**Kick-off: rotary distributor for feed mills and silos**

Feed mills lift grain, meal and pellets with one elevator and store them in several bins. Our customers still move the pipe by hand, up on the bin floor, in dust. They want a motorised rotary distributor: one inlet, a turning spout, six outlets, bin chosen from the ground.

**Must fit**
- Inlet vertical on top, six outlets at 60°. All take 250 mm outside diameter pipe with plain 310 x 5 mm flanges for clamp rings. Fitters need 80 mm free between neighbouring outlet flanges.
- Supply 380 V three-phase. The plants' starters are set for 0.55 kW motors. Their panels have a contactor, a selector and six lamps, but no programmable control.
- It stands on the floor. Height up to 1,850 mm, and up to 1,250 mm across in any direction with everything closed.
- Up to 200 kg, lifted in by hoist.

**Must do**
- Pass 30 t/h, at bulk densities down to 500 kg/m³.
- Clear passage of at least 220 mm, and at least 50° of slope, or meal hangs.
- Reach any bin within 40 s, stop there by itself, report it, and stay there without power.
- Keep dust out of the room and the other five bins. Spilt grain must be removable from outside.
- Survive a jam without damage to the drive, and run again within 30 minutes with hand tools.
- Let a person look and reach inside without tools, through an opening of at least 220 x 220 mm.
- Work from -20 to 40 °C. Wiring enclosure IP54.

**Business**
- 120 a year.
- Factory cost up to EUR 3,000, bought parts included. Customers compare us with a manual pipe, so every bought part has to earn its place.

Processes and suppliers are open.

---

## What the numbers say first

- **Flow.** 30 t/h is 8.3 kg/s, or 0.0167 m³/s at 500 kg/m³. A 244 mm bore (0.0468 m²) running full needs only 0.36 m/s. Slope matters more than bore.
- **Jam.** 550 W at 1.9 rpm (0.199 rad/s) is 2,760 Nm before losses. No reducer of sensible price bears that, so the drive needs a weak link.
- **Lifting.** 200 kg is 1,962 N.

## Decisions

**1. The grain bends once.** The spout's mouth stays on the axis. One mitre turns the flow 35°, and the pipe then slopes 55°. The outlets sit in a conical dish that rises at 35°, so the pipe meets it square and the stubs continue in line. A flat floor with vertical outlets needs a second bend in the spout, and spilt grain lies on it. A 70° pipe would fall 920 mm to the outlet circle instead of 478 mm, and put the inlet above 1,850 mm.

**2. The outlet circle has a 335 mm radius.** This leaves about 94 mm between neighbouring pipe flanges for the clamp rings.

**3. The housing is two cones.** The seal on the spout's end sweeps a radius of 471 mm. A square hood round that would measure over 1,330 mm across its corners. The cones meet at a 1,110 mm flange.

**4. Cone walls are 3 mm S235.** The two cones have about 1.78 m² of sheet. At 5 mm they would add 28 kg (1.78 m² x 2 mm x 7.85 kg per m² and mm) and take the estimated 179 kg past 200 kg.

**5. The drive stands below.** The inlet occupies the axis on top, so a drive there would need a ring bearing and gear wider than the 250 mm neck, in the dust. From below, a 35 mm shaft in a catalogue flange bearing does it. The price is height: the motor hangs 570 mm under its seat and ends 81 mm above the floor.

**6. A brass pin protects the drive.** The starters call for 0.55 kW, and the reducer is rated at 250 Nm. A 6 mm pin through coupling and shaft parts at 2 x 28.1 mm² x 235 MPa x 14 mm = 185 Nm. Running should take about 30 Nm, to be tested. A slipping clutch would do the same for more money. The pin sits behind windows in the lower cover.

**7. Six roller switches find the bins.** An encoder would need a controller that the plants lack, and would cost more. A cam on the main shaft presses one changeover switch per outlet. The break contact drops the contactor, and the make contact lights the lamp. The cam sits on the spout's side of the pin, so the switches still show the true position after a jam. The spout turns one way without an end stop. The screw slots let each switch shift 3.5 mm either way, about 2° of spout.

**8. A sprung shoe closes the gap at the dish.** Rolled sheet is uneven, so a fixed ring would leak or bind. An HDPE shoe slides on the dish and can move 6 mm in and 4 mm out. Two springs of about 7.9 N/mm, pressed 10 mm, give 158 N. At the outward end they still give 95 N, against an estimated 50 N of drag from the felt wiper. The shoe's face starts about 8 mm outside the outlet's edge, so a stop error of 1.4° (5.8 mm per degree) keeps the seal ring whole. Its bore is 256 mm on a 250 mm pipe, which leaves room for shrinkage in frost.

**9. A rubber skirt closes the gap at the inlet.** The mouth is a funnel that laps the neck by 20 mm and clears its end by 15 mm. The skirt is stretched on the neck and lies on the funnel's rim.

**10. Spilt grain is swept to one hole.** One nylon brush runs on the dish, one on the floor. The floor brush runs ahead of the radius and rakes outward to a 58 mm hole. A capped pipe leads from there to the outside.

**11. Two ways in.** A door in the upper cone opens on a handwheel and a swinging eye bolt. Its frame's edge presses 3.5 mm into a 10 mm sponge. Until its pin parts, the spout can press on a hand with about 550 N at the outlet circle (185 Nm / 0.335 m). Opening the door therefore draws a tongue out of a safety switch, which forces its contact open and drops the contactor. The contact is in series with the motor's thermal protector, so the same two cores to the panel serve both. It closes again only when the door's edge is within 20 mm of shut; the spout then runs on to its bin. Shutting the door must not start the drive by itself, so a relay with a reset button must be added; it isn't in the model yet. Three panels give access to coupling, pin and switches. Knobs would let a hand in without tools, so each panel is held by two M6 screws that need a spanner.

## Making 120 a year

- **Cones, dish, neck, stubs, spout:** laser-cut blanks, rolled and seam welded. Pressing or spinning tools of this size would not pay. All shapes must unroll flat.
- **Plates, hooks, pipe flanges, door frame:** laser-cut.
- **Main flanges:** flat bar rolled on edge. A ring cut from a 1,110 mm square uses only 14% of it.
- **Door, terminal box, clevises, cam:** laser-cut and folded.
- **Stand and dust pipe:** sawn from stock.
- **Shaft, coupling, spout hub, pins, rods:** turned. The shear pin's hole is reamed through coupling and shaft together.
- **Shoe:** milled from plate; a mould would not pay.
- **Gaskets, skirt, felt:** cut from sheet.
- **Bought:** brake gear motor (731:1), bearing unit, V-ring, limit switches, door switch, timing relay, set collar, brushes, handwheel, eye bolt, terminals, glands, fasteners.

## Putting it together

1. Weld drive plate, cover, hub plate and dust pipe into a drum. Then mill the reducer's seat, so that weld distortion does not tilt the drive.
2. Weld on stand, terminal box, dish, stubs and flanges; grind the dish's welds flush where the shoe runs; paint.
3. Weld hood and spout; paint. Stretch the skirt on the neck.
4. Bolt up the gear motor. Fit coupling, cam and bearing, the last two loose.
5. Lower the shaft and pin it. Only then bolt the bearing fast, where the shaft has put it.
6. Fit V-ring, shims, key, switches and wiring.
7. Build shoe and brushes on the spout and lower it on the shaft. Shims set the shoe to the dish.
8. Lay the gasket, lower the hood, and fit 24 M8 bolts. Push the skirt down through the door opening.
9. Screw the door switch to its shelf, hang the door, set the switches, close lid and panels.

## Check against the memo

| Target | Verdict |
|---|---|
| Inlet, six outlets at 60°, 250 mm pipe, 310 mm flanges | Met |
| 80 mm between flanges | Met, about 94 mm |
| Starter for 0.55 kW, 380 V; plain contacts | Met in normal running; after a jam the panel needs the timing relay that comes in the box, and for the door a reset that is still missing |
| Height 1,850 mm; 1,250 mm across | Met, 1,667 and 1,110 mm; the door switch's cable adds about 16 mm at one side |
| 200 kg | Estimated 179 kg; to be weighed |
| Hoisting | Two hooks for 900 N each, straight up; 179 kg puts 878 N on each. Little margin, so use a spreader. At 981 N each (1,962 N / 2) a hook's 6 x 30 mm section, 14 mm from the sling, bends at only about 15 MPa (981 N x 14 mm / 900 mm³); its welds and the cone's sheet must still be checked for that load, with a factor of 4 against breaking |
| 30 t/h | To be tested |
| Passage 220 mm | Met, 244 mm; 236 mm with a 1.4° stop error |
| Slope 50° | Met, 55° in pipe and stub |
| Any bin in 40 s | Met, 32 s for a full turn |
| Stops by itself, reports, holds | Spring brake and switches provided; stopping accuracy to be tested |
| Dust | Missed for the other five bins, as grain can fall through their open outlets; room to be tested |
| Spill removed from outside | Cap provided; sweeping to be tested |
| Jam; 30 minutes | Pin parts below the reducer's rating; time to be tested |
| Opening 220 x 220 mm, no tools | Met, 268 x 258 mm |
| -20 to 40 °C; IP54 | To be tested |
| EUR 3,000 | Not costed; switches, shear pin, rolled sheet and bar flanges serve it, but the whole machine must be costed before release |

**Trade-offs, and what must still change**
- The door has a single switch, and nothing reports its failure. Work inside or behind the panels still rests on the plant's lock-out. As the memo has people reach in without tools, this stays open: a risk assessment must settle whether the door needs a second switch and a monitoring relay.
- Changing the shoe means unscrewing the door switch and lifting the hood, and the spout has no wear liner.
- Once the pin has parted, no station switch stops the motor. The plants have no run timer, so a timing relay for their panel comes in the box. Set at 40 s, it lets a full turn of 32 s pass and then drops the contactor.
- The handwheel can be screwed right off its bolt. The bolt must be 75 mm long instead of 60, so that its end can be staked once the wheel is on and the wheel still has the 7.5 mm of travel that frees the door.
- One slit weld of about 85 mm crosses the shoe's track above each outlet. It is ground flush before painting.
- Grain that the dish brush pushes over an open outlet falls into that bin. The memo bars even dust there: will the buyer allow it, or must idle outlets get covers that sit below the shoe's track and open by themselves? Room for these must still be checked.
- Motor and switches are not certified for explosive dust. All electrical parts must be certified for the plant's dust zone; the extra price has to be worked out.

## Five questions hold up the release

The model that follows has no covers on idle outlets and no electrics certified for explosive dust. Before its release the buyer must answer on the outlets, certified parts must be chosen and priced for the plant's dust zone, the whole machine must be costed, the door's switch and reset must be settled, and the hooks' welds and sheet must be checked.

design.py (build123d, millimetres) builds the pieces and their assembly, and ends with product, the parts list, where each made piece names the folder of its shop programs. Its other words: bodies: what moves as one, the first standing still; joins: how the copies of a body hold; joints: a tree, each at 0 in the pose drawn; after: joints that move first; holds_by: the pair that keeps a setting, or hand, or load; stops: copies that meet at the end of a range; followers: pushed along until they touch; springs: their two ends; cables: drawn only; order: each copy with the way it comes from, and how far; show: about six seconds of the product at work; comes_out: pulls right out; yearly: how many are made in a year; spec: the ratings, loads, sizes and flows of such a product; tolerances: datums, sizes and fits that matter, by piece. Part 1 of 2:

FILE: design.py
"""Motorised rotary distributor: a turning spout sends grain from one inlet to one of six outlets."""
from math import atan, cos, degrees, radians, sin, sqrt, tan

from build123d import *


# Stock
THIN, WALL, FLANGE_T, PLATE, THICK = 2, 3, 5, 6, 8
GAP = 0.15  # root gap of welds
PIPE_D, PIPE_FLANGE_D = 250, 310  # plain flanges for clamp rings
BORE = PIPE_D - 2 * WALL

# Stand
BASE, ANGLE, ANGLE_T = 690, 40, 4
DECK_Z, LEG_TOP = 650, 151  # underside of the drive plate, and half the square of the legs there
DECK_TOP = DECK_Z + THICK
LEG_LEAN = degrees(atan(sqrt(2) * (BASE / 2 - LEG_TOP) / (DECK_Z - ANGLE)))
LEG_LENGTH = (DECK_Z - ANGLE) / cos(radians(LEG_LEAN))
LEG_MITRE = degrees(atan(tan(radians(LEG_LEAN)) / sqrt(2)))

# Lower cover and its panels
COVER_R, COVER_LEAN, PANELS = 222, 25, 3
WINDOW_Z, WINDOW_HALF = (702, 822), 24
PANEL_Z, PANEL_HALF, FIXING_HALF, FIXING_HOLE, FIXING_L = (686, 838), 36, 30, 8, 12
FIXING_Z = sum(PANEL_Z) / 2
NUT_HOLE = 8  # takes the collar of a DIN 929 M6 weld nut
HANDLE_D, HANDLE_SPAN, HANDLE_HIGH, HANDLE_BEND, HANDLE_TAP = 8, 80, 26, 10, 10

# Dish and outlets
FLOOR_Z, FLOOR_D, DISH_R, DISH_SLOPE = 872, 245, 120, 35
OUTLETS, OUTLET_R, STUB_LENGTH, DISH_SEGMENTS = 6, 335, 102, 2
OUTLET_Z = FLOOR_Z + (OUTLET_R - DISH_R) * tan(radians(DISH_SLOPE))
RIM_Z, RIM_D, RIM_W, RIM_BOLTS, RIM_PCD, RIM_HOLE = 1140, 1110, 50, 24, 1070, 10
GASKET_T, GASKET_SET = 3, 2  # sponge, free and as the spacers round the screws leave it
RIM_SPACER_D, LID_SPACER_D, SPACER_GRIP = 24, 10, 0.96  # the sponge's holes are smaller, and keep the spacers
DUST_D, DUST_WALL, DUST_HOLE, DUST_Y, DUST_LEAN, DUST_LENGTH = 60.3, 2.9, 58, 87, 15, 275  # the hole reaches the foot of the dish

# Hood
HOOD_Z = RIM_Z + 2 * FLANGE_T + GASKET_SET
TOP_Z, TOP_R, HOOD_LEAN, INLET_Z = 1592, 195, 36, 1667
HOOK_Z = 1448
NECK_IN = 40  # reaches down into the spout's mouth

# Door: x across, y up the slope, z out from the cone
DOOR_Z, DOOR_W, DOOR_H, DOOR_OUT, DOOR_LIP = 1386, 310, 300, 78, 17
FRAME_W, FRAME_H, OPENING_INSET = DOOR_W - 22, DOOR_H - 22, 10
SPONGE_T, SPONGE_SET, SPONGE_W = 10, 6.5, 12
FRAME_OUT = DOOR_OUT - WALL - SPONGE_SET
PIN_D, PIN_X, PIN_OUT, HINGE_Y = 10, 172, 40, 95
STRAP_W, STRAP_T, KNUCKLE_D, STRAP_OUT = 30, 5, 10.4, DOOR_OUT - 2
CLEVIS_T, CLEVIS_IN, CLEVIS_NOSE, CLEVIS_DEEP, CLEVIS_HOLE = 4, STRAP_W + 1, 13, 16, 10.2
CLEVIS_W = CLEVIS_IN + 2 * CLEVIS_T
PIN_SHANK, PIN_HEAD_D, PIN_HEAD_T, PIN_GRIP, PIN_END = PIN_D - 0.1, 15, 3, CLEVIS_W + 0.5, 4
CLIP_D, CLIP_T = 8, 1  # DIN 6799
EYE_W, EYE_LENGTH, SPACER_D, SPACER_L = 12, 60, 15, 9
FORK_L, FORK_W, FORK_T, FORK_OUT, FORK_SLOT, FORK_TIP = 50, 40, 5, 68, 11, 5
FORK_FLAT, FORK_DROP = 28, 50  # beyond the handwheel's seat the prongs slope down, inside the swing of its hub
WHEEL_D, WHEEL_HUB = 75, 28
GUARD_X, GUARD_Y, GUARD_OUT = 163, -90, 25  # door switch, on a shelf beside the frame and below the latch
GUARD_W, GUARD_L, GUARD_H = 30, 80, 28
TONGUE_AT, TONGUE_W, TONGUE_T, TONGUE_L, TONGUE_FOOT, TONGUE_FOOT_T = 30, 12, 2.5, 35, 38, 2  # reaches 20 into the switch
DOOR_OPEN, BOLT_OPEN, WHEEL_TURNS, WHEEL_OFF = 105, 126, 5, 19  # degrees; turns to clear the fork with the gasket slack, and to come off

# Terminal box: x across, y up, z toward the front
BOX_W, BOX_H, BOX_DEEP, BOX_Y = 134, 150, 72, -125
LID_W, LID_H, LID_SCREWS = 140, 146, (114, 122)
GLAND_PITCH, GLAND_OUT, GLAND_D, CABLE_D = 40, 30, 16, 9
STRIP_WAYS, STRIP_PITCH, STRIP_SCREWS, STRIP_Y = 12, 8, 104, (-14, 30)
EARTH_AT, LID_EARTH_AT, LUG_T, LUG_L = (-20, -50), (-35, 35), 0.8, 20
GROMMET_Y, GROMMET_D, GROMMET_PITCH = -162, 32, 7

# Drive
REDUCER_D, REDUCER_T, REDUCER_PCD, SPIGOT_D, REDUCER_NECK, REDUCER_END = 180, 12, 160, 130, 11, 50
SEAT_D, SEAT_DEEP = REDUCER_D + 4, 1  # faced after welding, square to the line through both plates
SEAT_Z = DECK_Z + SEAT_DEEP
SHAFT_D, END_D, END_PLAY, SLEEVE_D = 35, 28, 0.05, 60
KEY_W, KEY_H, KEY_L, KEY_DEEP, KEYWAY_TO = 8, 7, 45, 4, 17.3  # DIN 6885 on a 28 mm shaft
COUPLING_L, LOW_END_L, END_L, KEY_AT, HUB_Z, HUB_L = 92, 40, 54, 25, 1134, 60
SHEAR_D, SHEAR_AT, SHEAR_GRIP, SHEAR_END = 6, 20, SLEEVE_D + 0.5, 3  # brass, in double shear at 235 MPa: parts at 185 Nm, under the reducer's 250
SHEAR_CLIP_D, SHEAR_CLIP_T = 5, 0.7  # DIN 6799
SHIMS, SHIM_T = 3, 1  # under the hub; 0 to 6 of them set the shoe to the dish before the hood goes on
COUPLING_Z = SEAT_Z + REDUCER_NECK
SHAFT_Z = COUPLING_Z + COUPLING_L - LOW_END_L
SHAFT_L = HUB_Z - SHIMS * SHIM_T + END_L - SHAFT_Z
KEY_Z = SHAFT_L - KEY_AT
BEARING_L, BEARING_W, BEARING_BOLTS, BEARING_HOLE, BEARING_FOOT = 161, 90, 130, 16, 16  # flange unit UCFL207; on M10 screws it can shift to find the shaft
BEARING_WASHER_T = 4  # DIN 6340, thick enough to bridge the unit's holes
SUNK_HEAD = 2.24  # ISO 10642: head over shank

# Station switches and their cam
SWITCH_X, SWITCH_SCREWS, SWITCH_T, SWITCH_SLOT = 125, 25, 16, (12, 6)  # the slot's length sets where the spout stops
ROLLER_X, ROLLER_R, SWITCH_TRAVEL = 97, 6, 6  # at rest; the switch trips 2 mm in
CAM_T, CAM_W, CAM_LEG, CAM_LIFT, CAM_CREST, CAM_RAMP = 5, 40, 55, 4, 10, 35  # the ramp lifts the roller 1 mm a degree
CAM_LAG = 5.5  # of the crest at a station; the switch has tripped 0.6 degrees earlier, which the brake takes to stop
CAM_R = ROLLER_X - ROLLER_R + CAM_LIFT
COLLAR_D, COLLAR_L, COLLAR_Z = 56, 16, COUPLING_Z + COUPLING_L + 3  # DIN 705
COLLAR_SEAT_D, COLLAR_SEAT_END = SHAFT_D - 0.1, LOW_END_L + 25  # on the main shaft; the welded and plated collar slides and turns on it by hand
CAM_Z = DECK_TOP + (SWITCH_T - CAM_T) / 2
CAM_H = COLLAR_Z + (COLLAR_L + CAM_T) / 2 - CAM_Z

# Spout, in line with the outlet that it feeds: z up the pipe from the dish
PARKED = -60
BEND_Z = OUTLET_Z + OUTLET_R / tan(radians(DISH_SLOPE))
MOUTH_Z, MOUTH_FLARE = 1572, 15  # a funnel that laps the neck by 20, and clears it by 15 all round
MOUTH_L = MOUTH_Z - BEND_Z
SKIRT_D, SKIRT_T, SKIRT_GRIP, SKIRT_SET = 330, 5, 4, 1  # stretched on the neck, and pushed down until it bends on the mouth's rim
SPOUT_END = 26
SPOUT_L = OUTLET_R / sin(radians(DISH_SLOPE)) - SPOUT_END
SHOE_D, SHOE_TOP, SHOE_IN, SHOE_OUT, SHOE_LEAD = 306, 48, 6, 4, 2.5
SHOE_BORE = PIPE_D + 6  # stays free when frost shrinks it
WIPER_D, WIPER_T, WIPER_SET, WIPER_GRIP = 270, 5, 4.5, 1  # soft felt, which drags far less than the springs push
ROD_X, EAR_R, ROD_D, ROD_FLATS, ROD_TAP, ROD_NUT_L = 152, 18, 10, 14, 20, 15
SPRING_D, SPRING_WIRE, SPRING_COILS, SPRING_L, SPRING_FREE = 23, 2.5, 5, 40, 50
ROD_BODY_L, ROD_NUT_Z = SPRING_L - SHOE_IN, SPRING_L + FLANGE_T + SHOE_OUT
SPRING_Z = SHOE_TOP + FLANGE_T
SADDLE_L, SADDLE_W, CHEEK_Y = 90, 96, 34
SADDLE_Z = HUB_Z + HUB_L
ARM_T, ARM_ROOT, ARM_FOOT = 12, 50, 24  # the root yields at 280 Nm, well after the shear pin
BRUSH_SPAN, BRUSH_HIGH, BLADE_W, BRUSH_BOLTS = (5, 455), 40, 35, (60, 240, 420)
BRUSH_BOLT_OUT, BRUSH_SET = BRUSH_HIGH + BLADE_W / 2, 4
FLOOR_SPAN, FLOOR_BOLTS, FLOOR_LEAD = (2, 112), (36, 68), 25  # the floor brush runs ahead of the radius, and so rakes outward to the dust pipe

UP = (Align.CENTER, Align.CENTER, Align.MIN)


def cover_r(z):
    return COVER_R - (z - DECK_Z) * tan(radians(COVER_LEAN))


def dish_z(r):
    return FLOOR_Z + (r - DISH_R) * tan(radians(DISH_SLOPE))


def hood_r(z):
    return TOP_R + (TOP_Z - z) * tan(radians(HOOD_LEAN))


def hood_drop(x, y):
    """Height of the cone's skin under the door, with the root gap."""
    a = radians(HOOD_LEAN)
    r = hood_r(DOOR_Z) - y * sin(a)
    return cos(a) * (sqrt(r * r - x * x * cos(2 * a)) - r) / cos(2 * a) + GAP


def over_dish(along, out):
    """Radius and height of a point that lies so far up the dish and so far clear of it."""
    a = radians(DISH_SLOPE)
    return DISH_R + along * cos(a) - (out + WALL) * sin(a), FLOOR_Z + along * sin(a) + (out + WALL) * cos(a)


def spout_skin(length, flare):
    """Inner skin of the pipe or the mouth, along z from the bend. Both touch one ball there, and so meet in a plane."""
    return [(BORE / 2 / cos(radians(flare)) + z * tan(radians(flare)), z) for z in (-BORE / 4, length)]


# Outer skins of the cones, as radius and height of the lower and upper rim
COVER = [(cover_r(z), z) for z in (DECK_Z, FLOOR_Z - THICK - GAP)]
DISH = [(r, dish_z(r)) for r in (DISH_R + GAP, RIM_D / 2 - RIM_W - GAP)]
HOOD = [(hood_r(z), z) for z in (HOOD_Z + WALL * sin(radians(HOOD_LEAN)) + GAP, TOP_Z - GAP)]
PANEL = [(cover_r(z), z) for z in PANEL_Z]

ON_COVER = Pos(cover_r(FIXING_Z), 0, FIXING_Z) * Rot(0, 90 - COVER_LEAN, 0)
OUTLET = Pos(OUTLET_R, 0, OUTLET_Z) * Rot(0, -DISH_SLOPE, 0)
DOOR = Pos(0, -hood_r(DOOR_Z), DOOR_Z) * Rot(90 - HOOD_LEAN, 0, 0)
BOX = Pos(0, BOX_Y, DECK_Z - BOX_H / 2) * Rot(90, 0, 0)
DUST = Pos(0, DUST_Y, FLOOR_Z - THICK) * Rot(DUST_LEAN, 0, 0)
FLIP = Rot(180, 0, 0)
STATIONS = [Rot(0, 0, PARKED - k * 360 / OUTLETS) for k in range(OUTLETS)]
WINDOWS = [Rot(0, 0, -90 + k * 360 / PANELS) for k in range(PANELS)]
CORNERS = [Rot(0, 0, 90 * k) for k in range(4)]
DISH_HOLES = [Rot(0, 0, k * 360 / OUTLETS) * OUTLET for k in (-1, 0, 1)]
RIM_HOLES = PolarLocations(RIM_PCD / 2, RIM_BOLTS).locations
REDUCER_HOLES = PolarLocations(REDUCER_PCD / 2, 6).locations
BEARING_HOLES = GridLocations(BEARING_BOLTS, 0, 2, 1).locations
SWITCH_HOLES = [s * Pos(SWITCH_X, y * SWITCH_SCREWS / 2) for s in STATIONS for y in (-1, 1)]
LID_HOLES = GridLocations(*LID_SCREWS, 2, 2).locations
STRIP_ENDS = GridLocations(STRIP_SCREWS, 0, 2, 1).locations
STRIP_HOLES = [Pos(0, y) * end for y in STRIP_Y for end in STRIP_ENDS]
GLAND_HOLES = [Pos(k * GLAND_PITCH, -BOX_H / 2, out) * Rot(90, 0, 0) for k, out in ((-1, GLAND_OUT), (0, GLAND_OUT), (1, GLAND_OUT), (1, GLAND_OUT + 25))]
GUARD_HOLES = [Pos(x, -12) for x in (-10, 10)]
TONGUE_HOLES = [Pos(0, y) for y in (-14, -28)]
HANDLE_HOLES = [ON_COVER * Pos(x * HANDLE_SPAN / 2, 0) for x in (-1, 1)]
COUPLING_SCREW, COUPLING_PIN, SHAFT_PIN = (Pos(0, 0, z) * Rot(-90, 0, 0) for z in (KEY_AT, COUPLING_L - SHEAR_AT, LOW_END_L - SHEAR_AT))
HUB_SCREW, COLLAR_SCREW = (Pos(0, 0, length / 2) * Rot(0, -90, 0) for length in (HUB_L, COLLAR_L))
BEARING_SCREWS = [Pos(0, 0, 38.5) * Rot(0, 0, a) * Rot(90, 0, 0) for a in (0, -120)]
RODS = GridLocations(2 * ROD_X, 0, 2, 1).locations
ARM_HOLES = [Pos(*over_dish(u, BRUSH_BOLT_OUT)) for u in BRUSH_BOLTS] + [Pos(r, FLOOR_Z + BRUSH_BOLT_OUT) for r in FLOOR_BOLTS]


def ring(outer, inner, high):
    with BuildPart() as p:
        with BuildSketch():
            Circle(outer / 2)
            Circle(inner / 2, mode=Mode.SUBTRACT)
        extrude(amount=high)
    return p.part


def turned(*points):
    with BuildPart() as p:
        with BuildSketch(Plane.XZ):
            Polygon(*points, align=None)
        revolve(axis=Axis.Z)
    return p.part


def cone_wall(rims, inside, outside, start, span):
    """A piece of a rolled cone with square edges, between two distances from its skin."""
    low, high = (Vector(*r) for r in rims)
    out = (high - low).normalized().rotate(Axis.Z, -90)
    with BuildPart() as p:
        with BuildSketch(Plane.XZ.rotated((0, 0, start))):
            Polygon(low + out * inside, low + out * outside, high + out * outside, high + out * inside, align=None)
        revolve(axis=Axis.Z, revolution_arc=span)
    return p.part


def cone_skin(rims, start, span):
    return Face.revolve(Edge.make_line(*((r, 0, z) for r, z in rims)), span, Axis.Z).rotate(Axis.Z, start)


def walled(skin, inward=True):
    """Sheet on one side of a trimmed skin about the z axis, its edges square as the laser leaves them."""
    face = max(skin.faces(), key=lambda f: f.area)
    at = face.position_at(0.5, 0.5)
    faces_out = face.normal_at(at).dot(Vector(at.X, at.Y)) > 0
    with BuildPart() as p:
        thicken(face, amount=-WALL if faces_out == inward else WALL)
    return p.part


def dish_room(out):
    """All that lies above the dish, from so far over its inner skin, as an outlet sees it."""
    (r0, z0), (r1, z1) = over_dish(0, out), over_dish(600, out)
    return OUTLET.inverse() * Rot(0, 0, 180) * turned((0, z0), (r0, z0), (r1, z1), (0, z1))


def folded(t, *points):
    """Section of a sheet bent at a radius of one thickness, left of its outer line."""
    with BuildSketch() as s:
        with BuildLine():
            FilletPolyline(*points, radius=2 * t)
            offset(amount=t, side=Side.LEFT)
        make_face()
    return s.sketch


def pan(w, h, deep, t, open_top=False):  # its corners and their reliefs are welded shut; drawn as folded
    x, y, bend, edge = w / 2, h / 2, 2 * t, t + GAP
    with BuildPart() as p:
        with BuildSketch(Plane.XZ.offset(y - bend)):
            add(folded(t, (-x, deep), (-x, 0), (x, 0), (x, deep)))
        extrude(amount=-(h - bend if open_top else h - 2 * bend))
        with BuildSketch(Plane.YZ):
            add(folded(t, (-y, deep), (-y, 0), (y, 0), *([] if open_top else [(y, deep)])))
        extrude(amount=x - bend, both=True)
        with BuildSketch(Plane.XY.offset(bend)):
            with Locations(*[(s * (x - t / 2), edge / 2 * open_top) for s in (-1, 1)]):
                Rectangle(t, h - edge if open_top else h - 2 * edge)
            with Locations(*[(0, s * (y - t / 2)) for s in ((-1,) if open_top else (-1, 1))]):
                Rectangle(w - 2 * edge, t)
        extrude(amount=deep - bend)
    return p.part


# Stand and lower housing
def angle_section():
    return Polygon((0, 0), (ANGLE, 0), (ANGLE, ANGLE_T), (ANGLE_T, ANGLE_T), (ANGLE_T, ANGLE), (0, ANGLE), align=None)


def make_base_rail():
    with BuildPart() as p:
        with BuildSketch(Plane.YZ):
            angle_section()
        extrude(amount=BASE / 2, both=True)
        for side in (-1, 1):
            split(bisect_by=Plane((side * BASE / 2, 0, 0), z_dir=(side, 1, 0)), keep=Keep.BOTTOM)
    return p.part


def make_leg():
    slope = tan(radians(LEG_MITRE))
    with BuildPart() as p:
        with BuildSketch():
            angle_section()
        extrude(amount=LEG_LENGTH + ANGLE)
        split(bisect_by=Plane((0, 0, 0), z_dir=(-slope, -slope, 1)), keep=Keep.TOP)
        split(bisect_by=Plane((0, 0, LEG_LENGTH), z_dir=(-slope, -slope, 1)), keep=Keep.BOTTOM)
    return p.part


def make_drive_plate():
    lean = radians(DUST_LEAN)
    with BuildPart() as p:
        with BuildSketch():
            Circle(cover_r(DECK_TOP) - WALL / cos(radians(COVER_LEAN)) - GAP)
            Circle(SPIGOT_D / 2, mode=Mode.SUBTRACT)
            with Locations(SWITCH_HOLES):
                SlotOverall(*SWITCH_SLOT, rotation=90, mode=Mode.SUBTRACT)
            with Locations((0, GROMMET_Y)):
                Circle(GROMMET_D / 2, mode=Mode.SUBTRACT)
            with Locations((0, DUST_Y + (FLOOR_Z - DECK_Z - 1.5 * THICK) * tan(lean))):
                SlotOverall(DUST_D / cos(lean) + THICK * tan(lean) + 2 * GAP, DUST_D + 4 * GAP, rotation=90, mode=Mode.SUBTRACT)
        extrude(amount=THICK)
        Cylinder(SEAT_D / 2, SEAT_DEEP, align=UP, mode=Mode.SUBTRACT)
        with Locations(*[h * Pos(0, 0, THICK) for h in REDUCER_HOLES]):  # sunk, so that the cam passes over them
            CounterSinkHole(4.5, 4 * SUNK_HEAD, counter_sink_angle=90)
    return p.part


def make_cover_segment():  # three segments, seamed through the windows
    span, window = 360 / PANELS, [(cover_r(z), z) for z in WINDOW_Z]
    with BuildPart() as p:
        add(cone_wall(COVER, -WALL, 0, -span / 2, span))
        for side in (-1, 1):
            add(cone_wall(window, -2 * WALL, WALL, side * span / 2 - WINDOW_HALF, 2 * WINDOW_HALF), mode=Mode.SUBTRACT)
            with Locations(Rot(0, 0, side * (span / 2 - FIXING_HALF)) * ON_COVER):
                Cylinder(NUT_HOLE / 2, 4 * WALL, mode=Mode.SUBTRACT)
    return p.part


def make_access_panel():
    with BuildPart() as p:
        add(cone_wall(PANEL, 0, THIN, -PANEL_HALF, 2 * PANEL_HALF))
        with Locations(*[Rot(0, 0, side * FIXING_HALF) * ON_COVER for side in (-1, 1)]):
            Cylinder(FIXING_HOLE / 2, 4 * THIN, mode=Mode.SUBTRACT)
        with Locations(HANDLE_HOLES):
            Cylinder(2.25, 4 * THIN, mode=Mode.SUBTRACT)
    return p.part


def make_panel_handle():
    x = HANDLE_SPAN / 2
    with BuildPart() as p:
        with BuildLine(Plane.XZ):
            FilletPolyline((-x, 0), (-x, HANDLE_HIGH), (x, HANDLE_HIGH), (x, 0), radius=HANDLE_BEND)
        with BuildSketch(Pos(-x, 0)):
            Circle(HANDLE_D / 2)
        sweep()
        with GridLocations(HANDLE_SPAN, 0, 2, 1):
            Cylinder(2, HANDLE_TAP, align=UP, mode=Mode.SUBTRACT)  # M4
            Cylinder(1.65, HANDLE_TAP + 2.5, align=UP, mode=Mode.SUBTRACT)
    return p.part


def make_hub_plate():
    with BuildPart() as p:
        with BuildSketch():
            Circle(FLOOR_D / 2)
            Circle(SHAFT_D / 2 + 1.5, mode=Mode.SUBTRACT)
            with Locations((0, DUST_Y)):
                Circle(DUST_HOLE / 2, mode=Mode.SUBTRACT)
        extrude(amount=THICK)
        with Locations(*[h * Pos(0, 0, THICK) for h in BEARING_HOLES]):  # sunk, so that the floor brush passes over them
            CounterSinkHole(6, 5 * SUNK_HEAD, counter_sink_angle=90)
    return p.part


def make_dust_pipe():
    with BuildPart() as p:
        add(Pos(0, 0, -DUST_LENGTH) * ring(DUST_D, DUST_D - 2 * DUST_WALL, DUST_LENGTH + DUST_D))
        split(bisect_by=Plane.XY.rotated((-DUST_LEAN, 0, 0)), keep=Keep.BOTTOM)
    return p.part

def make_dish_segment():  # two halves, seamed between the outlets; above each outlet a slit for rolling is welded shut and ground flush
    span = 360 / DISH_SEGMENTS
    with BuildPart() as outlets, Locations(DISH_HOLES):
        Cylinder(BORE / 2, 100)
        Box(PIPE_D, 2 * GAP, 100, align=(Align.MIN, Align.CENTER, Align.CENTER))
    return walled(cone_skin(DISH, -span / 2, span) - outlets.part)


def make_outlet_stub():
    skin = cone_skin([(BORE / 2, -STUB_LENGTH), (BORE / 2, 30)], 180, 360)
    return walled(skin - dish_room(-WALL - GAP), inward=False)


def make_pipe_flange():
    return ring(PIPE_FLANGE_D, PIPE_D + 2 * GAP, FLANGE_T)


def rim_ring(high, hole):
    with BuildPart() as p:
        add(ring(RIM_D, RIM_D - 2 * RIM_W, high))
        with Locations(RIM_HOLES):
            Hole(hole / 2)
    return p.part


def make_main_flange():
    return rim_ring(FLANGE_T, RIM_HOLE)


def make_main_gasket():
    return rim_ring(GASKET_T, RIM_SPACER_D * SPACER_GRIP)


# Hood
def make_upper_cone():
    with BuildPart() as opening:
        with BuildSketch(DOOR):
            RectangleRounded(FRAME_W - 2 * OPENING_INSET, FRAME_H - 2 * OPENING_INSET, 15)
        extrude(amount=DOOR_OUT, both=True)
    return walled(cone_skin(HOOD, 90, 360) - opening.part)


def make_top_plate():
    return ring(2 * (TOP_R + 1), PIPE_D + 2 * GAP, FLANGE_T)


def make_inlet_neck():
    return ring(PIPE_D, BORE, INLET_Z - TOP_Z + NECK_IN)

def make_lifting_hook():
    foot = 112
    root = (foot * tan(radians(HOOD_LEAN)), -foot)
    with BuildPart() as p:
        with BuildSketch():
            with BuildLine():
                Polyline((58, -52), (82, -106), root, (0, 0), (90, -11))
                RadiusArc((90, -11), (118, -46), 32)
                RadiusArc((118, -46), (111, -89), 110)
                RadiusArc((111, -89), (106, -89), 2.6)
                Line((106, -89), (95, -50))
                ThreePointArc((95, -50), (76, -31), (58, -52))
            make_face()
        extrude(amount=PLATE)
    return p.part


def frame_strip(half, drop):
    with BuildPart() as p:
        with BuildSketch():
            with BuildLine():
                foot = Spline([(half * k / 4, drop(half * k / 4)) for k in range(-4, 5)])
                Polyline(foot @ 1, (half, FRAME_OUT), (-half, FRAME_OUT), foot @ 0)
            make_face()
        extrude(amount=WALL)
    return p.part


def make_frame_side():
    return frame_strip(FRAME_H / 2, lambda y: hood_drop(FRAME_W / 2 - WALL, y))


def make_frame_head():
    return frame_strip(FRAME_W / 2 - WALL, lambda x: hood_drop(x, FRAME_H / 2 - WALL))


def make_frame_sill():
    return frame_strip(FRAME_W / 2 - WALL, lambda x: hood_drop(x, -FRAME_H / 2))


def clevis(high, nose):  # the end of its web stops the door or the eye bolt
    y, low = CLEVIS_W / 2, -CLEVIS_DEEP - CLEVIS_T
    with BuildPart() as p:
        with BuildSketch(Plane.YZ.offset(-CLEVIS_NOSE)):
            add(folded(CLEVIS_T, (-y, high), (-y, low), (y, low), (y, high)))
        extrude(amount=CLEVIS_NOSE + PIN_X - FRAME_W / 2)
        fillet(p.edges().filter_by(Axis.Y).group_by(Axis.Z)[-1].group_by(Axis.X)[0], nose)
        with Locations((CLEVIS_NOSE, 0, CLEVIS_NOSE)):  # room for the door's lip
            Box(PIN_X, CLEVIS_W, high, align=(Align.MIN, Align.CENTER, Align.MIN), mode=Mode.SUBTRACT)
        with Locations(Plane.XZ):
            Hole(CLEVIS_HOLE / 2)
    return p.part


def make_clevis():
    return clevis(CLEVIS_NOSE, CLEVIS_NOSE)


def make_latch_clevis():  # the handwheel clamps the fork on its cheeks, which sets the squeeze of the door's gasket
    return clevis(FORK_OUT - PIN_OUT, CLEVIS_T)


def make_clevis_pin():
    r, head, end = PIN_SHANK / 2, PIN_HEAD_D / 2, -PIN_GRIP - PIN_END
    groove = -PIN_GRIP - CLIP_T - 0.05
    return turned((0, end), (r - 1, end), (r, end + 1), (r, groove), (CLIP_D / 2, groove), (CLIP_D / 2, -PIN_GRIP), (r, -PIN_GRIP),
                  (r, 0), (head, 0), (head, PIN_HEAD_T - 0.5), (head - 0.5, PIN_HEAD_T), (0, PIN_HEAD_T))


def make_latch_spacer():
    return ring(SPACER_D, CLEVIS_HOLE, SPACER_L)


# Door
def make_door():
    return pan(DOOR_W, DOOR_H, DOOR_LIP, WALL)


def make_door_gasket():
    w, h = FRAME_W - WALL, FRAME_H - WALL
    with BuildPart() as p:
        with BuildSketch():
            RectangleRounded(w + SPONGE_W, h + SPONGE_W, 3)
            RectangleRounded(w - SPONGE_W, h - SPONGE_W, 3, mode=Mode.SUBTRACT)
        extrude(amount=SPONGE_T)
    return p.part


def make_hinge_strap():
    r, top = KNUCKLE_D / 2 + STRAP_T, STRAP_OUT - PIN_OUT
    with BuildPart() as p:
        with BuildSketch(Plane.XZ):
            Circle(r)
            Circle(KNUCKLE_D / 2, mode=Mode.SUBTRACT)
            Rectangle(r, r, align=(Align.MAX, Align.MIN), mode=Mode.SUBTRACT)
            add(folded(STRAP_T, (PIN_X - DOOR_W / 2, top), (-r, top), (-r, 0)))
        extrude(amount=STRAP_W / 2, both=True)
    return p.part


def make_switch_shelf():  # tapped M5
    with BuildPart() as p:
        with BuildSketch():
            with Locations((FRAME_W / 2 - GUARD_X, 0)):
                Rectangle(GUARD_X - FRAME_W / 2 + GUARD_W / 2, GUARD_L, align=(Align.MIN, Align.CENTER))
            with Locations(GUARD_HOLES):
                Circle(2.5, mode=Mode.SUBTRACT)
        extrude(amount=-FLANGE_T)
    return p.part


def make_tongue_plate():  # tapped M5
    with BuildPart() as p:
        with BuildSketch():
            with Locations((DOOR_W / 2 - GUARD_X, 3)):
                Rectangle(20, TONGUE_FOOT + 3, align=(Align.MIN, Align.MAX))
            with Locations(TONGUE_HOLES):
                Circle(2.5, mode=Mode.SUBTRACT)
        extrude(amount=FORK_T)
    return p.part


def make_latch_fork():
    knee = FORK_FLAT + 2 * FORK_T * tan(radians(FORK_DROP / 2))
    with BuildPart() as p:
        with BuildSketch(Plane.XZ):
            add(folded(FORK_T, (FORK_L, FORK_T - (FORK_L - knee) * tan(radians(FORK_DROP))), (knee, FORK_T), (0, FORK_T)))
        extrude(amount=FORK_W / 2, both=True)
        with BuildSketch(), Locations((PIN_X - DOOR_W / 2 + FORK_L / 2, 0)):
            SlotCenterToCenter(FORK_L, FORK_SLOT)
        extrude(amount=FORK_L, both=True, mode=Mode.SUBTRACT)
        fillet(p.edges().filter_by(Plane.XZ).group_by(Axis.X)[-1], FORK_TIP)
    return p.part


# Terminal box
def make_terminal_box():
    with BuildPart() as p:
        add(pan(BOX_W, BOX_H, BOX_DEEP, THIN, open_top=True))
        with Locations(GLAND_HOLES):
            Cylinder(GLAND_D / 2 + 0.25, 4 * THIN, mode=Mode.SUBTRACT)
        with Locations(STRIP_HOLES):
            Hole(2.25)
        with Locations(EARTH_AT):
            Hole(3.3)
    return p.part


def box_rim(high, thick, hole):
    with BuildPart() as p:
        with BuildSketch():
            Rectangle(BOX_W, high)
            with BuildSketch(mode=Mode.SUBTRACT):
                Rectangle(BOX_W - 20, BOX_H - 24)
                with Locations(LID_HOLES):
                    Circle(9, mode=Mode.SUBTRACT)
            with Locations(LID_HOLES):
                Circle(hole / 2, mode=Mode.SUBTRACT)
        extrude(amount=thick)
    return p.part


def make_box_frame():  # tapped M5
    return box_rim(BOX_H, FLANGE_T, 5)


def make_box_gasket():
    return box_rim(LID_H, GASKET_T, LID_SPACER_D * SPACER_GRIP)


def make_box_lid():
    with BuildPart() as p:
        with BuildSketch():
            RectangleRounded(LID_W, LID_H, 3)
            with Locations(LID_HOLES):
                Circle(3, mode=Mode.SUBTRACT)
        extrude(amount=THIN)
    return p.part


# Drive
def shaft_end(length, shoulder):
    r, end = shoulder / 2, (END_D - END_PLAY) / 2
    return [(0, 0), (end - 1, 0), (end, 1), (end, length), (r - 1, length), (r, length + 1)]


def make_main_shaft():  # the lower end has no key: only the shear pin drives it
    collar_seat = [(COLLAR_SEAT_D / 2, COLLAR_SEAT_END), (SHAFT_D / 2, COLLAR_SEAT_END)]
    with BuildPart() as p:
        add(turned(*shaft_end(LOW_END_L, COLLAR_SEAT_D), *collar_seat, *[(x, SHAFT_L - z) for x, z in shaft_end(END_L, SHAFT_D)[::-1]]))
        with BuildSketch(Plane.YZ.offset(END_D / 2 - KEY_DEEP)), Locations((0, KEY_Z)):
            SlotOverall(KEY_L, KEY_W, rotation=90)
        extrude(amount=KEY_H, mode=Mode.SUBTRACT)
        with Locations(SHAFT_PIN):
            Cylinder(SHEAR_D / 2, SHAFT_D, mode=Mode.SUBTRACT)
    return p.part


def keyed_sleeve(length, screw):
    with BuildPart() as p:
        add(ring(SLEEVE_D, END_D, length))
        chamfer(p.edges().filter_by(GeomType.CIRCLE), 0.5)
        Box(KEYWAY_TO, KEY_W, length, align=(Align.MIN, Align.CENTER, Align.MIN), mode=Mode.SUBTRACT)
        with Locations(screw):
            Cylinder(4, SLEEVE_D, align=UP, mode=Mode.SUBTRACT)  # M8
    return p.part


def make_coupling():  # greased, so that it turns on the shaft's end once the pin has parted
    with BuildPart() as p:
        add(keyed_sleeve(COUPLING_L, COUPLING_SCREW))
        with Locations(COUPLING_PIN):
            Cylinder(SHEAR_D / 2, 2 * SLEEVE_D, mode=Mode.SUBTRACT)
    return p.part


def make_shear_pin():  # drawn rod, h9
    r, groove, end = (SHEAR_D - 0.02) / 2, SHEAR_GRIP / 2, SHEAR_GRIP / 2 + SHEAR_END
    lip = groove + SHEAR_CLIP_T + 0.05
    half = [(r, groove), (SHEAR_CLIP_D / 2, groove), (SHEAR_CLIP_D / 2, lip), (r, lip), (r, end - 0.5), (r - 0.5, end), (0, end)]
    return turned(*[(x, -z) for x, z in half[::-1]], *half)


def make_spout_hub():
    return keyed_sleeve(HUB_L, HUB_SCREW)


def cam_plan():
    y, crest = CAM_W / 2, CAM_CREST / 2
    foot = CAM_R - (y - crest) * tan(radians(CAM_RAMP))
    with BuildSketch() as s:
        Polygon((0, -y), (foot, -y), (CAM_R, -crest), (CAM_R, crest), (foot, y), (0, y), align=None)
        fillet(s.vertices().group_by(Axis.X)[-1], 3)
        Circle(COLLAR_D / 2 + GAP, mode=Mode.SUBTRACT)
    return s.sketch


def make_switch_cam():  # hangs from the main shaft, behind the shear pin: the switches always see where the spout is
    x, low, high = CAM_LEG - CAM_T / 2, CAM_T / 2, CAM_H - CAM_T / 2
    with BuildPart() as p:
        with BuildSketch(Plane.XZ):
            with BuildLine():
                FilletPolyline((0, high), (x, high), (x, low), (CAM_R + 1, low), radius=1.5 * CAM_T)
            trace(line_width=CAM_T)
        extrude(amount=CAM_W, both=True)
        extrude(cam_plan(), amount=2 * CAM_H, both=True, mode=Mode.INTERSECT)
    return p.part


# Spout
def mitred_pipe(length, flare):
    r = BORE / 2
    throat, back = (r + WALL) * tan(radians((DISH_SLOPE + MOUTH_FLARE) / 2)), -r * tan(radians((DISH_SLOPE - MOUTH_FLARE) / 2))  # square edges meet there
    a, b = (Vector(side * r, 0, along + GAP / 2).rotate(Axis.Y, side * flare) for side, along in ((1, throat), (-1, back)))
    offcut = Plane(a, z_dir=(b - a).cross(Vector(0, 1, 0))) * Cylinder(2 * PIPE_D, PIPE_D, align=UP)
    return walled(cone_skin(spout_skin(length, flare), 0, 360) - offcut, inward=False)


def make_spout_mouth():
    return mitred_pipe(MOUTH_L, MOUTH_FLARE)


def make_spout_pipe():
    return mitred_pipe(SPOUT_L, 0)


def make_inlet_seal():  # set and changed through the door
    return ring(SKIRT_D, PIPE_D - SKIRT_GRIP, SKIRT_T)


def make_saddle_plate():
    with BuildPart() as p:
        with BuildSketch():
            RectangleRounded(SADDLE_L + 12, SADDLE_W, 6)
            Circle(5, mode=Mode.SUBTRACT)  # vents the hub
        extrude(amount=PLATE)
    return p.part


def make_saddle_cheek():
    a, x = radians(DISH_SLOPE), SADDLE_L / 2
    high = BEND_Z - (sqrt(PIPE_D ** 2 / 4 - CHEEK_Y ** 2) + GAP) / sin(a) - SADDLE_Z - PLATE
    with BuildPart() as p:
        with BuildSketch():
            Polygon((-x, 0), (x, 0), (x, high - x / tan(a)), (10 - x, high + (x - 10) / tan(a)), (-x, high + (x - 10) / tan(a)), align=None)
        extrude(amount=PLATE)
    return p.part


def eared_ring(bore, hole, high):
    with BuildPart() as p:
        with BuildSketch() as s:
            Circle(SHOE_D / 2)
            with Locations(RODS):
                Circle(EAR_R)
            fillet([v for v in s.vertices() if abs(v.Y) > EAR_R / 2], 12)
            Circle(bore / 2, mode=Mode.SUBTRACT)
            if hole:
                with Locations(RODS):
                    Circle(hole / 2, mode=Mode.SUBTRACT)
        extrude(amount=high)
    return p.part


def make_spring_plate():
    return eared_ring(PIPE_D + 2 * GAP, ROD_D + 2, FLANGE_T)


def make_pressing_ring():
    return eared_ring(PIPE_D + 3, ROD_D + 0.5, FLANGE_T)


def make_seal_shoe():
    with BuildPart() as p:
        add(eared_ring(SHOE_BORE, 0, SHOE_TOP))
        add(dish_room(0), mode=Mode.INTERSECT)
        chamfer(p.faces().filter_by(GeomType.CONE).edges(), SHOE_LEAD)  # rides over the outlets' edges
        with Locations((0, 0, SHOE_TOP)):
            Cylinder(WIPER_D / 2, 2 * WIPER_SET, mode=Mode.SUBTRACT)
            with Locations(RODS):
                Cylinder(ROD_D / 2, 2 * (ROD_TAP + 3), mode=Mode.SUBTRACT)  # M10
                Cylinder(4.25, 2 * (ROD_TAP + 6.5), mode=Mode.SUBTRACT)
    return p.part


def make_wiper_ring():
    return ring(WIPER_D, PIPE_D - WIPER_GRIP, WIPER_T)


def make_guide_rod():  # M10 at both ends
    r, low, top = ROD_D / 2, -FLANGE_T - ROD_TAP, ROD_NUT_Z + ROD_NUT_L
    with BuildPart() as p:
        add(turned((0, low), (r - 1, low), (r, low + 1), (r, top - 1), (r - 1, top), (0, top)))
        with BuildSketch():
            RegularPolygon(ROD_FLATS / 2, 6, major_radius=False)
        extrude(amount=ROD_BODY_L)
    return p.part


def make_seal_spring():
    return ring(SPRING_D, SPRING_D - 2 * SPRING_WIRE, SPRING_L)


def make_brush_arm():  # a strut from the hub, and a blade that runs along the floor and up the dish
    back, root, tip = BRUSH_HIGH + BLADE_W, SLEEVE_D / 2, BRUSH_SPAN[1] - 10
    top, heel, toe = HUB_Z + (HUB_L + ARM_ROOT) / 2, over_dish(20, back), over_dish(10, BRUSH_HIGH)
    with BuildPart() as p:
        with BuildSketch():
            Polygon((root, top), (root, top - ARM_ROOT), over_dish(200, back), heel, (ARM_FOOT, heel[1]), (ARM_FOOT, toe[1]), toe,
                    over_dish(tip, BRUSH_HIGH), over_dish(tip, back), over_dish(310, back), align=None)
            with Locations(ARM_HOLES):
                Circle(3.3, mode=Mode.SUBTRACT)
        extrude(amount=ARM_T)
    return p.part


# Bought parts
def hexagon(flats, high, bore=0):
    corner, edge = flats / sqrt(3), flats * 0.06
    with BuildPart() as p:
        with BuildSketch():
            RegularPolygon(corner, 6)
        extrude(amount=high)
        add(turned((bore / 2, 0), (flats / 2, 0), (corner + 0.1, edge), (corner + 0.1, high - edge), (flats / 2, high), (bore / 2, high)), mode=Mode.INTERSECT)
    return p.part


HEX = {4: (7, 2.8, 3.2), 5: (8, 3.5, 4.7), 6: (10, 4, 5.2), 8: (13, 5.3, 6.8), 10: (16, 6.4, 8.4)}  # flats, head, nut


def shank(d, length):
    return turned((0, -length), (d / 2 - 0.6, -length), (d / 2, 0.6 - length), (d / 2, 0), (0, 0))


def make_bolt(d, length):
    return hexagon(*HEX[d][:2]) + shank(d, length)


def make_sunk_screw(d, length):
    r = d * SUNK_HEAD / 2
    return shank(d, length) + turned((0, -r), (r, 0), (0, 0)) - extrude(RegularPolygon(d * 0.3, 6, major_radius=False), -d * 0.4)


def make_weld_nut():
    return hexagon(11, 5, 6) + Pos(0, 0, -0.75) * ring(NUT_HOLE - 0.1, 6, 0.75)


def make_nut(d):
    return hexagon(HEX[d][0], HEX[d][2], d)


def make_lock_nut(d):
    flats, _, high = HEX[d]
    top = max(high + 0.3 * d, 5)
    return make_nut(d) + turned((d / 2, high), (flats * 0.47, high), (flats * 0.4, top), (d / 2, top))


def make_pan_screw(d, length):
    r, high = {4: (4, 3.1), 5: (4.75, 3.7)}[d]
    with BuildPart() as p:
        add(turned((0, 0), (r, 0), (r, high * 0.45), (r * 0.6, high), (0, high)))
        add(shank(d, length))
        with Locations((0, 0, high), Location((0, 0, high), 90)):
            Box(r, 0.9, high, mode=Mode.SUBTRACT)
    return p.part


def make_set_screw(d, length):
    return shank(d, length) - extrude(RegularPolygon(d / 4, 6, major_radius=False), -d * 0.45)


def make_clip(d, outer, thick):
    return ring(outer, d, thick) - Pos(outer / 2, 0) * Box(outer, 0.85 * d, 4)


def make_cam_collar():
    return ring(COLLAR_D, SHAFT_D + 0.02, COLLAR_L) - COLLAR_SCREW * Cylinder(4, COLLAR_D, align=UP)  # M8


def make_key():
    with BuildPart() as p:
        with BuildSketch(Plane.YZ):
            SlotOverall(KEY_L, KEY_W, rotation=90)
        extrude(amount=KEY_H)
    return p.part


def make_panel_screw():
    return shank(6, FIXING_L) + Cylinder(7, 1.5, align=UP) + Pos(0, 0, 1.5) * hexagon(10, 5)


def make_eye_bolt():
    with BuildPart() as p:
        Cylinder(10, EYE_W, rotation=(90, 0, 0))
        Cylinder(5, EYE_LENGTH, align=UP)
        Cylinder(PIN_D / 2 + 0.05, EYE_W, rotation=(90, 0, 0), mode=Mode.SUBTRACT)
    return p.part


def make_handwheel():
    rim, hub, high = WHEEL_D / 2 - 4.5, 11, WHEEL_HUB
    with BuildPart() as spoke:
        with BuildSketch(Plane.XZ):
            Polygon((7, high - 8), (rim, high + 6.5), (rim, high + 10.5), (7, high - 2), align=None)
        extrude(amount=4, both=True)
    with BuildPart() as p:
        add(ring(2 * hub, 10, high))
        with Locations((0, 0, high + 9)):
            Torus(rim, 4.5)
        with PolarLocations(0, 3, 10):
            add(spoke.part)
    return p.part

def make_gear_motor():
    """Hangs from its flange face: two cycloidal stages, motor flange, finned frame, brake and fan cover."""
    r, spigot = REDUCER_D / 2, (SPIGOT_D - 0.04) / 2
    with BuildPart() as p:
        add(turned((0, -570), (55, -570), (68, -563), (73, -548), (73, -435), (65, -435), (65, -315), (73, -312), (73, -295), (91, -295), (94, -290),
                   (94, -260), (90, -256), (66, -252), (62, -215), (78, -205), (78, -150), (90, -146), (93, -140), (93, -92), (88, -86),
                   (62, -70), (56, -REDUCER_T), (r, -REDUCER_T), (r, 0), (spigot, 0), (spigot, 4), (19.2, 4), (19.2, -20), (0, -20)))
        with Locations(REDUCER_HOLES):
            Cylinder(4.5, 2 * REDUCER_T, mode=Mode.SUBTRACT)
        with BuildSketch(Plane.XY.offset(-436)), PolarLocations(68, 36, 5):  # fins
            Rectangle(9, 3.5)
        extrude(amount=113)
        with BuildSketch(Plane.XY.offset(-258)), PolarLocations(80, 4, 45):  # motor bolts
            RegularPolygon(7.5, 6)
        extrude(amount=10)
        for start, deep, grow in ((50, 58, 0), (108, 14, 6)):  # motor terminal box and its lid
            with BuildSketch(Plane.XZ.offset(start)), Locations((0, -388)):
                RectangleRounded(74 + grow, 116 + grow, 9 + grow / 2)
            extrude(amount=deep)
        fillet(p.faces().sort_by(Axis.Y)[0].edges(), 6)
        with Locations((0, -98, -330)):  # its gland
            Cylinder(8, 14, align=UP)
        with Locations(Rot(0, 0, -42) * Pos(69, 0, -385)):  # rating plate
            Box(10, 30, 90)
        with Locations(Pos(60, 0, -513) * Rot(0, 93, 0)):  # brake release lever
            Cylinder(3.5, 50, align=UP)
            with Locations((0, 0, 48)):
                Cone(4, 8, 20, align=UP)
        with Locations((0, 0, -570)), GridLocations(12, 0, 7, 1):  # fan inlet
            Box(6, 64, 6, mode=Mode.SUBTRACT)
    return p.part


def make_reducer_shaft():  # comes with its key
    seat, end = REDUCER_NECK, REDUCER_NECK + REDUCER_END
    with BuildPart() as p:
        add(turned((0, -19.8), (19, -19.8), (19, seat), (END_D / 2, seat), (END_D / 2, end - 1), (END_D / 2 - 1, end), (0, end)))
        with Locations((0, 0, seat)):
            Box(END_D / 2 + KEY_H - KEY_DEEP, KEY_W, KEY_L, align=(Align.MIN, Align.CENTER, Align.MIN))
    return p.part


def make_bearing_housing():
    with BuildPart() as p:
        with BuildSketch():
            Circle(BEARING_W / 2)
            with Locations(BEARING_HOLES):
                Circle((BEARING_L - BEARING_BOLTS) / 2)
            make_hull()
            with Locations(BEARING_HOLES):
                Circle(BEARING_HOLE / 2, mode=Mode.SUBTRACT)
        extrude(amount=BEARING_FOOT)
        Cylinder(BEARING_W / 2 - 1, 33, align=UP)
        add(turned((0, 0), (28, 0), (28, 9), (36, 9), (36, 29), (28, 29), (28, 33), (0, 33)), mode=Mode.SUBTRACT)
    return p.part


def make_bearing_insert():
    r = SHAFT_D / 2 + 0.01
    with BuildPart() as p:
        add(turned((r, 2), (23.5, 2), (23.5, 9.05), (35.95, 9.05), (35.95, 28.95), (23.5, 28.95), (23.5, 45), (r, 45)))
        with Locations(BEARING_SCREWS):
            Cylinder(4, 30, align=UP, mode=Mode.SUBTRACT)  # M8 x 1
    return p.part

def make_shaft_seal():
    r = SHAFT_D / 2 - 0.7  # stretched on
    return turned((r, 3), (r + 2.5, 3), (r + 7, -0.4), (r + 8, -0.4), (r + 4.5, 4.5), (r + 5.5, 4.5), (r + 5.5, 9), (r, 9))


def make_limit_switch():
    with BuildPart() as p:
        with Locations((SWITCH_X + 15, 0)):
            Box(46, 40, SWITCH_T, align=UP)
        fillet(p.edges().filter_by(Axis.Z), 3)
        with Locations(Pos(ROLLER_X + ROLLER_R + SWITCH_TRAVEL + 1, 0, SWITCH_T / 2) * Rot(0, 90, 0)):
            Cylinder(7, 10, align=UP)
            Cylinder(5, 20, align=UP, mode=Mode.SUBTRACT)
        with Locations((SWITCH_X, 0)), GridLocations(0, SWITCH_SCREWS, 1, 2):
            Hole(2.65)
    return p.part


def make_door_switch():
    with BuildPart() as p:
        Box(GUARD_W, GUARD_L, GUARD_H, align=UP)
        fillet(p.edges().filter_by(Axis.Z), 3)
        with Locations((0, TONGUE_AT, GUARD_H)):  # room for the tongue, which swings out with the door
            Box(TONGUE_W + 2, TONGUE_T + 1.5, 48, mode=Mode.SUBTRACT)
        with Locations(GUARD_HOLES):
            Hole(2.65)
    return p.part


def make_switch_tongue():  # comes with the door switch
    with BuildPart() as p:
        Box(TONGUE_W, TONGUE_T, TONGUE_L, align=(Align.CENTER, Align.CENTER, Align.MAX))
        with Locations((0, TONGUE_T / 2, 0)):
            Box(TONGUE_W, TONGUE_FOOT, TONGUE_FOOT_T, align=(Align.CENTER, Align.MAX, Align.MAX))
        with Locations(TONGUE_HOLES):
            Cylinder(2.75, 4 * TONGUE_FOOT_T, mode=Mode.SUBTRACT)
    return p.part


def make_switch_plunger():
    with BuildPart() as p:
        Cylinder(ROLLER_R, 5)
        with Locations(Rot(0, 90, 0)):
            Cylinder(4.95, 26, align=UP)
    return p.part


def make_brush(span, bolts):
    (start, end), back = span, BRUSH_HIGH - BRUSH_SET
    with BuildPart() as p:
        with BuildSketch(Plane.YZ.offset(start)):  # bristles, their channel and its flange
            Polygon((0.2, -3), (30, -2), (30, -4), (back, -4), (back, 0), (70, 0), (70, 2), (back, 2), (back, 4), (30, 4), (30, 2), (0.2, 1), align=None)
        extrude(amount=end - start)
        with BuildSketch(), Locations(*[(u, BRUSH_BOLT_OUT) for u in bolts]):
            SlotCenterToCenter(2 * BRUSH_SET, 6.6, rotation=90)
        extrude(amount=2, mode=Mode.SUBTRACT)
    return p.part


def make_terminal_strip():
    with BuildPart() as p:
        Box(STRIP_SCREWS + 8, 24, 8, align=UP)
        with GridLocations(STRIP_PITCH, 0, STRIP_WAYS, 1):
            Box(STRIP_PITCH - 2, 24, 18, align=UP)
        with Locations(STRIP_ENDS):
            Hole(2.2)
    return p.part


def make_cable_gland():
    r = CABLE_D / 2
    return hexagon(19, 3.5, CABLE_D) + turned((r, -8), (8, -8), (8, 0), (7.6, 0), (7.6, 5.5), (10.6, 5.5), (10.6, 19), (7.6, 25), (r, 25))


def make_grommet():
    r = GROMMET_D / 2
    with BuildPart() as p:
        add(turned((0, -3), (r, -3), (r + 1.2, 0), (r, 0), (r, THICK), (r + 3, THICK), (r + 3, THICK + 3), (0, THICK + 3)))
        with GridLocations(GROMMET_PITCH, GROMMET_PITCH, 2, 3):
            Hole(2.5)
    return p.part


def make_earth_lug():
    with BuildPart() as p:
        with BuildSketch():
            Circle(5.5)
            Rectangle(LUG_L, 4, align=(Align.MIN, Align.CENTER))
            Circle(3.2, mode=Mode.SUBTRACT)
        extrude(amount=LUG_T)
        with Locations((LUG_L - 5, 0)):
            Box(10, 4, 4, align=UP)
    return p.part


def make_dust_cap():
    r = DUST_D / 2
    return turned((0, -4), (r + 4, -4), (r + 4, 20), (r - 1, 20), (r - 1, 0), (0, 0))  # stretched on


# Places
ROTOR = STATIONS[0]
SPOUT = ROTOR * OUTLET
BEARING = Pos(0, 0, FLOOR_Z - THICK) * FLIP
CAM = ROTOR * Rot(0, 0, CAM_LAG)
SHEAR = ROTOR * Pos(0, 0, SHAFT_Z) * SHAFT_PIN
HINGES = [DOOR * Pos(-PIN_X, y * HINGE_Y, PIN_OUT) for y in (1, -1)]
LATCH = DOOR * Pos(PIN_X, 0, PIN_OUT)
GUARD = DOOR * Pos(GUARD_X, GUARD_Y, GUARD_OUT)
TONGUE = DOOR * Pos(GUARD_X, GUARD_Y + TONGUE_AT, FORK_OUT)
PINS = [c * Pos(0, CLEVIS_W / 2) * Rot(-90, 0, 0) for c in (*HINGES, LATCH)]
FIXINGS = [w * Rot(0, 0, side * FIXING_HALF) * ON_COVER for w in WINDOWS for side in (-1, 1)]
ARM = ROTOR * Rot(0, 0, -90) * Rot(90, 0, 0) * Pos(0, 0, -ARM_T / 2)
BRUSH = ARM * Pos(*over_dish(0, 0), ARM_T) * Rot(0, 0, DISH_SLOPE)
BRUSH_SEATS = [ARM * h * Pos(0, 0, ARM_T + 2 + FLOOR_LEAD * (k >= len(BRUSH_BOLTS))) for k, h in enumerate(ARM_HOLES)]  # on the brushes' flanges
LEG = Location((-BASE / 2, -BASE / 2, ANGLE), (-1, 1, 0), LEG_LEAN)
SET_SCREWS = [ROTOR * Pos(0, 0, COUPLING_Z) * COUPLING_SCREW * Pos(0, 0, END_D / 2 + 16), CAM * Pos(0, 0, COLLAR_Z) * COLLAR_SCREW * Pos(0, 0, COLLAR_SEAT_D / 2 + 16),
              ROTOR * Pos(0, 0, HUB_Z) * HUB_SCREW * Pos(0, 0, END_D / 2 + 16)]
LID_Z = BOX_DEEP + FLANGE_T + GASKET_SET
EARTHS = [BOX * Pos(*EARTH_AT, THIN), BOX * Pos(*LID_EARTH_AT, LID_Z) * FLIP]  # on bare metal, in the box and on its lid
LUGS = [EARTHS[e] * Pos(0, 0, HEX[6][2] + k * LUG_T) * Rot(0, 0, a) for e, k, a in ((0, 0, 180), (0, 1, 0), (1, 0, 0))]
PRESSED = (CAM_R * cos(radians(CAM_RAMP)) + CAM_CREST / 2 * sin(radians(CAM_RAMP)) + ROLLER_R) / cos(radians(CAM_RAMP - CAM_LAG)) - ROLLER_X
PLUNGERS = [s * Pos(ROLLER_X + PRESSED * (s is ROTOR), 0, DECK_TOP + SWITCH_T / 2) for s in STATIONS]


def copies(shape, places):
    return [place * shape for place in places]


if __name__ == "__main__":
    assembly = Compound(children=[
        *copies(make_base_rail(), [c * Pos(0, -BASE / 2) for c in CORNERS]),  # Base rail
        *copies(make_leg(), [c * LEG for c in CORNERS]),  # Leg
        Pos(0, 0, DECK_Z) * make_drive_plate(),  # Drive plate-1
        *copies(make_cover_segment(), [w * Rot(0, 0, 180 / PANELS) for w in WINDOWS]),  # Cover segment
        *copies(make_weld_nut(), [k * Pos(0, 0, -WALL - 0.1) * FLIP for k in FIXINGS]),  # Weld nut
        *copies(make_access_panel(), WINDOWS),  # Access panel
        *copies(make_panel_handle(), [w * ON_COVER * Pos(0, 0, THIN) for w in WINDOWS]),  # Panel handle
        *copies(make_pan_screw(4, 10), [w * h * Pos(0, 0, -0.04) * FLIP for w in WINDOWS for h in HANDLE_HOLES]),  # Handle screw
        *copies(make_panel_screw(), [k * Pos(0, 0, THIN) for k in FIXINGS]),  # Panel screw
        Pos(0, 0, FLOOR_Z - THICK) * make_hub_plate(),  # Hub plate-1
        DUST * make_dust_pipe(),  # Dust pipe-1
        DUST * Pos(0, 0, -DUST_LENGTH) * make_dust_cap(),  # Dust cap-1
        *copies(make_dish_segment(), STATIONS[::len(DISH_HOLES)]),  # Dish segment
        *copies(make_outlet_stub(), [s * OUTLET for s in STATIONS]),  # Outlet stub
        *copies(make_pipe_flange(), [s * OUTLET * Pos(0, 0, -STUB_LENGTH) for s in STATIONS] + [Pos(0, 0, INLET_Z - FLANGE_T)]),  # Pipe flange
        *copies(make_main_flange(), [Pos(0, 0, RIM_Z), Pos(0, 0, HOOD_Z - FLANGE_T)]),  # Main flange
        Pos(0, 0, RIM_Z + FLANGE_T) * make_main_gasket(),  # Main gasket-1
        *copies(ring(RIM_SPACER_D, 8.4, GASKET_SET), [Pos(0, 0, RIM_Z + FLANGE_T) * h for h in RIM_HOLES]),  # Flange spacer
        *copies(make_bolt(8, 25), [Pos(0, 0, HOOD_Z) * h for h in RIM_HOLES]),  # Flange bolt
        *copies(make_lock_nut(8), [Pos(0, 0, RIM_Z) * h * FLIP for h in RIM_HOLES]),  # Flange nut
        Pos(0, 0, 0) * make_upper_cone(),  # Upper cone-1
        Pos(0, 0, TOP_Z) * make_top_plate(),  # Top plate-1
